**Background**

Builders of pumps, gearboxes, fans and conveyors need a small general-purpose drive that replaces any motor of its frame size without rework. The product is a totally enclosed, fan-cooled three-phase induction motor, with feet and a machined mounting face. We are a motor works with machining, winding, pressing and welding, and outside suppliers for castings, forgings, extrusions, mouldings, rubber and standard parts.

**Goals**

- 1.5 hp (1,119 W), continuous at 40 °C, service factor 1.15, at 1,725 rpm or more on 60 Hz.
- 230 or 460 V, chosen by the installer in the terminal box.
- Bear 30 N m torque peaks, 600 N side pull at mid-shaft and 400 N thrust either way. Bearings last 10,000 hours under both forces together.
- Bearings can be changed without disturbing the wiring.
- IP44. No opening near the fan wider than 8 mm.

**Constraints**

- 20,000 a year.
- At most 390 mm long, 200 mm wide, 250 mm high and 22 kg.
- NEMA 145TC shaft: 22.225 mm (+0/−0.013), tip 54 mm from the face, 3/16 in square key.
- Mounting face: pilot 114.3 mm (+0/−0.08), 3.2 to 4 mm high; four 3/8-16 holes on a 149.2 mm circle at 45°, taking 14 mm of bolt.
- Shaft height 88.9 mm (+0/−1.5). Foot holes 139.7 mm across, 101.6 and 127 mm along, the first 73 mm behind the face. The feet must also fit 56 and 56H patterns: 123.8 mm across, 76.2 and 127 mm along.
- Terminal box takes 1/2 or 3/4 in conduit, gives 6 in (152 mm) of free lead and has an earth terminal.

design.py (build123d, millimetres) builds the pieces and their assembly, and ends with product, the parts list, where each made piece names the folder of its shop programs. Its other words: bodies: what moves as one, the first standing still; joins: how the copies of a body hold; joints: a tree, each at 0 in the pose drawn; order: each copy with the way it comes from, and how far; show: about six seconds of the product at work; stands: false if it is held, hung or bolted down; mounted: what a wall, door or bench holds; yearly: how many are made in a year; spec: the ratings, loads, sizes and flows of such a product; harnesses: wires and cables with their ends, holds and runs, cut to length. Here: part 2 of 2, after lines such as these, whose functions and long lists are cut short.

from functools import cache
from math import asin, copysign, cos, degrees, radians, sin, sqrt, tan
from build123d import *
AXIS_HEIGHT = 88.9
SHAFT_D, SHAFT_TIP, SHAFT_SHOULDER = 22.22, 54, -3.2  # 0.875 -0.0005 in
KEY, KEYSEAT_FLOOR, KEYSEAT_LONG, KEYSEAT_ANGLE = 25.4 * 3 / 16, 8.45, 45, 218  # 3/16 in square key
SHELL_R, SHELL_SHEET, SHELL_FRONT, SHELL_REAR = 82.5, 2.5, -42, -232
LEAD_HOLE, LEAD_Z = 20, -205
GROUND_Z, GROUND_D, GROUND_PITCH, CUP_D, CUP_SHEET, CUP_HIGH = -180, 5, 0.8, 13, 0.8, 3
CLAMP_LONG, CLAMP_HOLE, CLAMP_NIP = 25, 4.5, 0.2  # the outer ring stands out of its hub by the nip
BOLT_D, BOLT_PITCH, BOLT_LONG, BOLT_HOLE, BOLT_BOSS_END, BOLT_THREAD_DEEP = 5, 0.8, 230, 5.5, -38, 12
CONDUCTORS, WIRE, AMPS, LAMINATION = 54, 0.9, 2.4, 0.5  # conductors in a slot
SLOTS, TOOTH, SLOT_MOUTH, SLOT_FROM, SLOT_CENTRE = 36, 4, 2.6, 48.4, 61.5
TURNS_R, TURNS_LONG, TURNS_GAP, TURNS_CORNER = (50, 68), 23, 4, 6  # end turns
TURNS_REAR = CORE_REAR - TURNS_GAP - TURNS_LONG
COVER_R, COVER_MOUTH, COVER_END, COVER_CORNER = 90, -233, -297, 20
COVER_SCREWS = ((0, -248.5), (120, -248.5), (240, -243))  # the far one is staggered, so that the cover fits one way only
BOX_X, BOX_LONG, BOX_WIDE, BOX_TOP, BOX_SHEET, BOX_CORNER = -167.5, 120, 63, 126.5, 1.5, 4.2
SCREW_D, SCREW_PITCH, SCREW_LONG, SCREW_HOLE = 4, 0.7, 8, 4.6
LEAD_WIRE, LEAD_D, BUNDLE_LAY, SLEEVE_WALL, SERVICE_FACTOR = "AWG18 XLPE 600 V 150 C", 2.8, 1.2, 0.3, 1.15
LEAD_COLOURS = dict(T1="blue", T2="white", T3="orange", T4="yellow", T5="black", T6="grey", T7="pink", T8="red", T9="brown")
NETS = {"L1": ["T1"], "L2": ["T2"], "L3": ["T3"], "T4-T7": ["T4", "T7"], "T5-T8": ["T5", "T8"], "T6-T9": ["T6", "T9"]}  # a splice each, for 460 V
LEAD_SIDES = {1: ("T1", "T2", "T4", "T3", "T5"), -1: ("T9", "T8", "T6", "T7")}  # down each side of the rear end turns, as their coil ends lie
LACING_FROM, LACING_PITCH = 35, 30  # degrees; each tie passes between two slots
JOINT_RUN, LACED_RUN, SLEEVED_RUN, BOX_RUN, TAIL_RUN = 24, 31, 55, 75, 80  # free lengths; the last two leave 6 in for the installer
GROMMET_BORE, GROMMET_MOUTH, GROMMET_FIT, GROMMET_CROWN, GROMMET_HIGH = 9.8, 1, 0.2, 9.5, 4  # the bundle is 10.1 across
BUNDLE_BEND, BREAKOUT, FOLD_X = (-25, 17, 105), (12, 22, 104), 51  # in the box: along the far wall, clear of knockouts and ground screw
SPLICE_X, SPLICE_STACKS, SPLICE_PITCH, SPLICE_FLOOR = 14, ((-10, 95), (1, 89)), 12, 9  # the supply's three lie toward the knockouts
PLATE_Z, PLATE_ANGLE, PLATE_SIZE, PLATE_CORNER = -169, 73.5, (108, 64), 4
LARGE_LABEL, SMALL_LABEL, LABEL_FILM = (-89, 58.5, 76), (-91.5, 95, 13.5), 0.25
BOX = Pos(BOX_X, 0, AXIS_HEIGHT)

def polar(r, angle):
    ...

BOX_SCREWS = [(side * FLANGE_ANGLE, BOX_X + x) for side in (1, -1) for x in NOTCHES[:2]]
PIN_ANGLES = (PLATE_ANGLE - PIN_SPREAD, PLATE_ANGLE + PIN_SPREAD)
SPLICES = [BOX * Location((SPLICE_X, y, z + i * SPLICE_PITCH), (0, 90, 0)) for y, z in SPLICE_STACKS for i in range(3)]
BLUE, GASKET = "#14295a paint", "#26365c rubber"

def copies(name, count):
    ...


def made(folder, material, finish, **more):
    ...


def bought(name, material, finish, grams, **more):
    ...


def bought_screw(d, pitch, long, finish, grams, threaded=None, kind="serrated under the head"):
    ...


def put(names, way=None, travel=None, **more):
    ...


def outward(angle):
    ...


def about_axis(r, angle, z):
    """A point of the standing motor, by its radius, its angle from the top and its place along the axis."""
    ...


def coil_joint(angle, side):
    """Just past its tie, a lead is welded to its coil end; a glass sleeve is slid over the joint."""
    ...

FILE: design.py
def lacing(angle, side, leads):
    """A tie of polyester lacing tape round leads and end turns, varnished with them: it keeps a pull off the joints, and the leads off the rotor."""
    rise = BUNDLE_LAY * sqrt(leads) * LEAD_D / 2 + SLEEVE_WALL
    return {"tie": "Winding-1", "at": about_axis(sum(TURNS_R) / 2, angle, TURNS_REAR - rise), "along": outward(angle - side * 90)}


def fold(splice):
    """The half turn in which a tail is laid back at the front of the box."""
    y, z = splice.position.Y, splice.position.Z
    r = (BREAKOUT[1] - y) / 2
    return [[BOX_X + FOLD_X - r + u, y + r + v, z] for u, v in (polar(r, a) for a in range(90, -91, -45))]


def stator_leads():
    """Up both sides of the rear end turns, in glass sleeves to the grommet, and on as one bundle to the splices."""
    holds = {"grommet": {"by": "Grommet-1", "at": about_axis(SHELL_R + GROMMET_HIGH / 2, 0, LEAD_Z), "along": ABOVE, "after": "Grommet-1"},
             "breakout": {"at": list(BOX.position + BREAKOUT), "along": FRONT, "after": "Conduit box-1"}}
    ends, runs = {}, []
    for side, leads in LEAD_SIDES.items():
        ties = [f"{lead} tie" for lead in leads]
        runs.append({"via": [ties[0], SLEEVED_RUN, "grommet"], "cover": "white sleeve"})
        runs += [[lower, LACED_RUN, upper] for upper, lower in zip(ties, ties[1:])]
        for i, (lead, tie) in enumerate(zip(leads, ties)):
            angle = side * (LACING_FROM + i * LACING_PITCH)
            ends[lead], holds[tie] = coil_joint(angle, side), lacing(angle, side, len(leads) - i)
            runs.append({"via": [lead, JOINT_RUN, tie], "cover": "white sleeve"})
    runs.append({"via": ["grommet", BOX_RUN, list(BOX.position + BUNDLE_BEND), "breakout"], "cover": "ties"})
    for net, name, place in zip(NETS, copies("Splice", len(NETS)), SPLICES):
        ends[net] = {"on": name, "by": "spring", "at": list((place * Pos(Z=SPLICE_FLOOR)).position), "out": FRONT}
        runs.append(["breakout", TAIL_RUN, *fold(place), net])
    wires = [[net, f"{lead}.1", f"{net}.1", f"{LEAD_WIRE} {LEAD_COLOURS[lead]}", AMPS * SERVICE_FACTOR] for net in NETS for lead in NETS[net]]
    return {"name": "Stator leads", "after": "Winding-1", "ends": ends, "holds": holds, "runs": runs, "wires": wires}


FRONT, REAR, ABOVE = [1, 0, 0], [-1, 0, 0], [0, 0, 1]
product = {
    "name": "TEFC C-face induction motor, NEMA 145TC, 1.5 hp",
    "yearly": 20000,
    "pieces": {
        "Shell": made("shell", "steel DC01", BLUE),
        "Base": made("base", "mild steel S235", BLUE),
        "Stator core": made("stator_core", "electrical steel M400-50A", "grey steel"),
        "Slot liner": made("slot_liner", "polyester film", "white plastic"),
        "Slot wedge": made("slot_wedge", "polyester film", "white plastic"),
        "Winding": made("winding", "copper winding", "copper"),
        "Front shield": made("front_shield", "aluminium A380", "aluminium"),
        "Rear shield": made("rear_shield", "aluminium A380", BLUE),
        "Shaft": made("shaft", "steel C45", "bright steel"),
        "Rotor core": made("rotor_core", "electrical steel M400-50A", "grey steel"),
        "Cage": made("cage", "aluminium A356", "aluminium"),
        "Bearing cap": made("bearing_cap", "steel DC01", "zinc steel"),
        "Fan": made("fan", "PP-GF30", "black plastic"),
        "Fan cover": made("fan_cover", "steel DC01", BLUE),
        "Conduit box": made("conduit_box", "steel DC01", BLUE),
        "Lid": made("lid", "steel DC01", BLUE),
        "Box gasket": made("box_gasket", "foam", GASKET),  # both gaskets are closed-cell neoprene
        "Lid gasket": made("lid_gasket", "foam", GASKET),
        "Grommet": made("grommet", "rubber EPDM", "black rubber"),
        "Nameplate": made("nameplate", "aluminium 3003-H14", "aluminium"),
        "Large label": made("large_label", "polyester film", "white plastic"),
        "Small label": made("small_label", "polyester film", "white plastic"),
        "Front bearing inner ring": {"bought": "BEARING 6205"},  # both bearings are shielded, with C3 clearance for their tight journals
        "Front bearing outer ring": {"bought": "BEARING 6205"},
        "Rear bearing inner ring": {"bought": "BEARING 6203"},
        "Rear bearing outer ring": {"bought": "BEARING 6203"},
        "Bearing circlip": bought("shaft circlip DIN 471 25 x 1.2, groove 23.9 x 1.3", "spring steel", "blackened spring steel", 1.8, flexible=True),
        "Fan circlip": bought("shaft circlip DIN 471 15 x 1, groove 14.3 x 1.1", "spring steel", "blackened spring steel", 0.7, flexible=True),
        "Wave washer": bought("wave spring washer for bearing 6203, 39.6 x 33.2 x 0.5, 70 N", "spring steel", "bright steel", 1.4, flexible=True),
        "Key": bought("square key 3/16 x 3/16 x 1-3/8 in", "steel C45", "bright steel", 6.2),
        "Through bolt": bought_screw(BOLT_D, BOLT_PITCH, BOLT_LONG, "zinc steel", 37, threaded=25),
        "Cover screw": bought_screw(SCREW_D, SCREW_PITCH, SCREW_LONG, BLUE, 1.7),  # blue hardware is bought plated and painted on the motor
        "Box screw": bought_screw(SCREW_D, SCREW_PITCH, SCREW_LONG, BLUE, 1.7),
        "Lid screw": bought_screw(SCREW_D, SCREW_PITCH, SCREW_LONG, BLUE, 1.7),
        "Clamp screw": {"bought": f"ISO7045 M{SCREW_D}x{CLAMP_LONG}", "finish": "zinc steel"},
        "Ground screw": bought_screw(GROUND_D, GROUND_PITCH, SCREW_LONG, "green paint", 3, kind="plain under the head"),
        "Cup washer": bought("terminal cup washer for M5, 13 x 3, brass", "brass C260", "brass", 1.2),  # on a masked seat, for the supply's earth wire
        "Drive pin": bought("grooved pin 2.5 x 5, round head, steel, ISO 8746", "mild steel", "zinc steel", 0.3),
        "Splice": bought("twist-on wire connector, 22 to 14 AWG, 600 V, 105 C", "PP", "orange plastic", 1.2),
    },
    "bodies": {"frame": [], "rotor": ["Shaft-1", "Rotor core-1", "Cage-1", "Key-1", "Front bearing inner ring-1", "Rear bearing inner ring-1",
                                      "Bearing circlip-1", "Fan-1", "Fan circlip-1"]},
    "joins": [
        ["Base-1", "Shell-1", "weld"],  # spot welds in the cradle, before the shell is bored
        ["Stator core-1", "Shell-1", "press"],  # home to its shoulder; two pins of the press, in its bolt holes, clock it to the feet
        *[[name, "Stator core-1", "glue"] for name in copies("Slot liner", SLOTS)],  # glue in the stator is its baked varnish
        *[[name, "Winding-1", "glue"] for name in copies("Slot liner", SLOTS) + copies("Slot wedge", SLOTS)],
        ["Cage-1", "Rotor core-1", "overmould"],  # cast through the stack
        ["Rotor core-1", "Shaft-1", "press"],  # shrunk on hot
        ["Front bearing inner ring-1", "Shaft-1", "press"],
        ["Rear bearing inner ring-1", "Shaft-1", "press"],
        ["Key-1", "Shaft-1", "press"],
        ["Fan-1", "Shaft-1", "press"],  # the flat drives it and the circlip keeps it on
        ["Bearing circlip-1", "Shaft-1", "snap"],
        ["Fan circlip-1", "Shaft-1", "snap"],
        ["Grommet-1", "Shell-1", "snap"],
        *[[name, "Shell-1", "press"] for name in copies("Drive pin", 2)],  # their ridges, 2.7 across, are not drawn
        ["Lid gasket-1", "Lid-1", "glue"],  # self-adhesive, so that it comes off with the lid
        ["Large label-1", "Shell-1", "glue"],
        ["Small label-1", "Shell-1", "glue"],
    ],
    "joints": [{"name": "spin", "type": "hinge", "on": "frame", "moves": "rotor", "at": [0, 0, AXIS_HEIGHT], "axis": FRONT}],
    # The installer brings the supply through a knockout: its lines to T1, T2 and T3, its earth to the ground screw. The starter gives the overload protection.
    "harnesses": [stator_leads()],
    "order": [
        put("Base-1"),
        put("Shell-1", ABOVE, 30),
        {"group": "stator", "steps": [
            put("Stator core-1"),
            put(copies("Slot liner", SLOTS), FRONT, 95),
            put(copies("Slot wedge", SLOTS), FRONT, 95),
            put("Winding-1", in_place="wound")]},  # the coils are wound on forms and drawn in together with the wedges
        put("@stator", FRONT, 160),  # its leads lie tucked in the bore, and are then fed up through the shell's hole from the open rear end
        put("Grommet-1", ABOVE, 10),  # down over the leads
        {"group": "rotor", "steps": [
            put("Shaft-1"),
            {"group": "cast rotor", "steps": [put("Rotor core-1"), put("Cage-1", FRONT, 125)]},  # the cage runs in molten
            put("@cast rotor", REAR, 220),
            put("Bearing cap-1", FRONT, 90),
            put(["Front bearing inner ring-1", "Front bearing outer ring-1"], FRONT, 90),
            put("Bearing circlip-1", FRONT, 70),
            put(["Rear bearing inner ring-1", "Rear bearing outer ring-1"], REAR, 55),
            put("Front shield-1", FRONT, 105),  # over a guide stud in one of the cap's holes
            put(copies("Clamp screw", 2), FRONT, 35)]},
        put("@rotor", FRONT, 260),
        {"group": "rear end", "steps": [put("Rear shield-1"), put("Wave washer-1", FRONT, 30)]},  # a dab of grease keeps it in the pocket
        put("@rear end", REAR, 70),
        put(copies("Through bolt", 4), REAR, 230),
        put("Fan-1", REAR, 25),
        put("Fan circlip-1", REAR, 6),
        put("Fan cover-1", REAR, 60),
        *[put(name, outward(a), 10) for name, (a, z) in zip(copies("Cover screw", 3), COVER_SCREWS)],
        put("Cup washer-1", ABOVE, 10),
        put("Ground screw-1", ABOVE, 15),
        put("Box gasket-1", ABOVE, 20),
        put("Conduit box-1", ABOVE, 20),
        *[put(name, outward(a), 10) for name, (a, z) in zip(copies("Box screw", 4), BOX_SCREWS)],
        put(copies("Splice", len(NETS)), ABOVE, 40),  # twisted on above the open box, then folded in with their leads
        {"group": "lid", "steps": [put("Lid-1"), put("Lid gasket-1", [0, 0, -1], 10)]},
        put("@lid", ABOVE, 10),
        put(copies("Lid screw", 2), ABOVE, 10),
        put("Nameplate-1", outward(PLATE_ANGLE), 20),
        *[put(name, outward(a), 8) for name, a in zip(copies("Drive pin", 2), PIN_ANGLES)],
        put("Large label-1", outward(LARGE_LABEL[1]), 15),
        put("Small label-1", outward(SMALL_LABEL[1]), 5),
        put("Key-1", outward(KEYSEAT_ANGLE), 8),
    ],
    "stands": False, "mounted": ["Base-1"],
    "show": [{"move": {"spin": 2160}, "seconds": 6, "steady": True}],
    "spec": {
        "volts": 460, "watts": 1119, "ip": 44,  # watts at the shaft; the motor draws about 1300
        "size": [SHAFT_TIP - COVER_END, 2 * COVER_R, None], "grams": 19500,
        "mates": [["Front shield-1", "NEMA 143TC motor"]],  # 145TC has the same face and shaft
        "loads": [{"joint": "spin", "newton_metres": 30},  # breakdown torque
                  {"on": "Shaft-1", "newtons": 600, "way": ABOVE, "at": [SHAFT_TIP / 2, 0, AXIS_HEIGHT]},  # belt pull, lifting the base
                  {"on": "Shaft-1", "newtons": 400, "way": REAR, "at": [SHAFT_TIP, 0, AXIS_HEIGHT]}],  # thrust
    },
}
